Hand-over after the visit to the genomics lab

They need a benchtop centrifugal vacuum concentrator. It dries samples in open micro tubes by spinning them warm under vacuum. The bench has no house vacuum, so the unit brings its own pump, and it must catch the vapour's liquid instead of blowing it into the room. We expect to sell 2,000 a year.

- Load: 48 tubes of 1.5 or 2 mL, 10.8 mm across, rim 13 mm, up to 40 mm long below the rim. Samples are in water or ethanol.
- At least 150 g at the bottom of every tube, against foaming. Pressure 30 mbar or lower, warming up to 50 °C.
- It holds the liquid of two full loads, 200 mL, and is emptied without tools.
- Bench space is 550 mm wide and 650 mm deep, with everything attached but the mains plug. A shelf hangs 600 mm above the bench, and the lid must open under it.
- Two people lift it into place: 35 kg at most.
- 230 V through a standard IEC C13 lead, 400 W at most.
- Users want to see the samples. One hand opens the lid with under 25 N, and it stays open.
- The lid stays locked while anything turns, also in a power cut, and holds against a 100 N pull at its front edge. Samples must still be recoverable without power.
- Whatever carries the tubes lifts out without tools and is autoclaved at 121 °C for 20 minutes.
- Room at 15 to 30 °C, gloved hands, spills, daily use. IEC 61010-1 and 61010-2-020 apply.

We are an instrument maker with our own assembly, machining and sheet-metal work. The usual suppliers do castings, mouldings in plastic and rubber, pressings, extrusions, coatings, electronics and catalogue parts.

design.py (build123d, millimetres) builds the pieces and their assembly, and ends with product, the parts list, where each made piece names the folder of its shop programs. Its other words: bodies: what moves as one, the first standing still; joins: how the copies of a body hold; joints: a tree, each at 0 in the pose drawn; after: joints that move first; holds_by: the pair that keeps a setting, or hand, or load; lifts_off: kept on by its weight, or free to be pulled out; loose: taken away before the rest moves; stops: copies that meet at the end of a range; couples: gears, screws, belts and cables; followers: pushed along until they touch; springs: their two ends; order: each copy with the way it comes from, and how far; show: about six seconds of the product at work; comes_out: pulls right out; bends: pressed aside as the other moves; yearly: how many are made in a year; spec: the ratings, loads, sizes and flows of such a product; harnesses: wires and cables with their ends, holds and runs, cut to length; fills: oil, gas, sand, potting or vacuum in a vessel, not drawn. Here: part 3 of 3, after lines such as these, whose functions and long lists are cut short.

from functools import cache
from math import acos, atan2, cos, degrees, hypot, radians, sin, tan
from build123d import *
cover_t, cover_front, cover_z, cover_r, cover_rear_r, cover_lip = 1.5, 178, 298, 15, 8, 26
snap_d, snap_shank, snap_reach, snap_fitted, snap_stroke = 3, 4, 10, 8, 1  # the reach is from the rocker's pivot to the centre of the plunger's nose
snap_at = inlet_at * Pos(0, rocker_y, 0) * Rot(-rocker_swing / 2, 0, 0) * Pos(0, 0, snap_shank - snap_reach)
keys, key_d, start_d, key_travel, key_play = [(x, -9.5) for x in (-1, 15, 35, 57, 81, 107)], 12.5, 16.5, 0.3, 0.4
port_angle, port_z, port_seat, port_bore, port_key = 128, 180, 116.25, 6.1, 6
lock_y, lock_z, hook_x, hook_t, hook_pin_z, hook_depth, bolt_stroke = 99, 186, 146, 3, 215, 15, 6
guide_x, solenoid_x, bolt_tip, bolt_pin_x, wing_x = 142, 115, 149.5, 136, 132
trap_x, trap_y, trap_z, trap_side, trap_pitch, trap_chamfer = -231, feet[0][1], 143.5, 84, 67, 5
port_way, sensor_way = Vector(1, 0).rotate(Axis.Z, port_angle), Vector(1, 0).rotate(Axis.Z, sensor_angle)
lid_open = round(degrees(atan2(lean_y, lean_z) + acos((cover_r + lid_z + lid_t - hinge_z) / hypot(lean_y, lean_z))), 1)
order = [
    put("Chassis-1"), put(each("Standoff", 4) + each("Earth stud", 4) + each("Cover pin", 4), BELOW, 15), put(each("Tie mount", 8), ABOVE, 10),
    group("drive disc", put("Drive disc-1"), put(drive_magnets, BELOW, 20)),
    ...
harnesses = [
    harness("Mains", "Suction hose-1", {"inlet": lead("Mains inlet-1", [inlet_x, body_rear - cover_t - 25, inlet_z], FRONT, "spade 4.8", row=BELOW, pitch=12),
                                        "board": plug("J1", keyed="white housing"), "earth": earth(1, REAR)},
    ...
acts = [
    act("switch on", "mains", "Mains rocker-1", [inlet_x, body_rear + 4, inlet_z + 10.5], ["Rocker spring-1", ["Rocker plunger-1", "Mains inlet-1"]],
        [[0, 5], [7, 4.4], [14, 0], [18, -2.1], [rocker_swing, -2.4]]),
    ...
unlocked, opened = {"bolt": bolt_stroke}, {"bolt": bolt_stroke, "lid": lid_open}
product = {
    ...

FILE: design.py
    "followers": [{"joint": "lid switch", "between": ["Switch button-1", "Lid hook-1"], "toward": 1}, {"joint": "bolt switch", "between": ["Switch button-2", "Lock bolt-1"], "toward": 1},
                  {"joint": "snap", "between": ["Rocker plunger-1", "Mains inlet-1"], "toward": -1}],
    "bends": [["Foot-1", "Condenser bracket-1"], ["Exhaust hose-1", "Pump-1"]],
    "springs": [{"copy": "Bolt spring-1", "from": ["frame", [solenoid_x, lock_y, lock_z]], "to": ["bolt", [wing_x, lock_y, lock_z]]},
                {"copy": "Rocker spring-1", "from": ["snap", snap_at.position], "to": ["rocker", (snap_at * Pos(0, 0, snap_fitted)).position]}],
    "harnesses": harnesses,
    "fills": [{"in": "Chamber-1", "of": "vacuum", "litres": 4}],
    "order": order,
    "spec": {"size": [None, None, cover_z], "grams": 31500, "volts": 230, "watts": 350, "rpm": 1400, "rcf": 248, "range_c": [15, 60], "hot": {"Heater-1": 80},
             "mates": [["Rotor dish-1", "tube 1.5 hole"]], "meets": ["water", "ethanol"],  # the rotor alone is also autoclaved
             # the sample touches only the tube; its vapour or condensate touches the rest, the stainless parts among them and the pump's PTFE heads
             "wetted": [f"{name}-1" for name in ("Tube", "Rotor dish", "Rotor hub", "Spindle", "Magnet hub", "Hub magnet", "Shaft seal", "Pivot", "Pivot ring", "Chamber", "Lid", "Lid seal",
                                                 "Suction port", "Port seal", "Suction hose", "Vent valve", "Pump hose", "Exhaust hose", "Elbow", "Condenser head", "Cup ring",
                                                 "Condenser cup", "Plug seal", "Drain plug", "Nozzle")],
             "flows": [{"of": "air", "in": port_way * port_seat + (0, 0, port_z), "out": [trap_x, trap_y, trap_z + 35], "bore": 5}],
             "loads": [{"in": "Chamber-1", "bar": -1}, {"joint": "lid", "newtons": 100}], "acts": acts},
    "show": [{"move": unlocked, "seconds": 0.3}, {"move": {"lid": lid_open}, "seconds": 1.2}, {"move": {"lid": 0}, "seconds": 1.2}, {"move": {"bolt": 0, "start": key_travel}, "seconds": 0.3},
             {"move": {"start": 0}, "light": True, "seconds": 0.3}, {"move": {"motor": 2160}, "seconds": 3, "steady": True}],
}
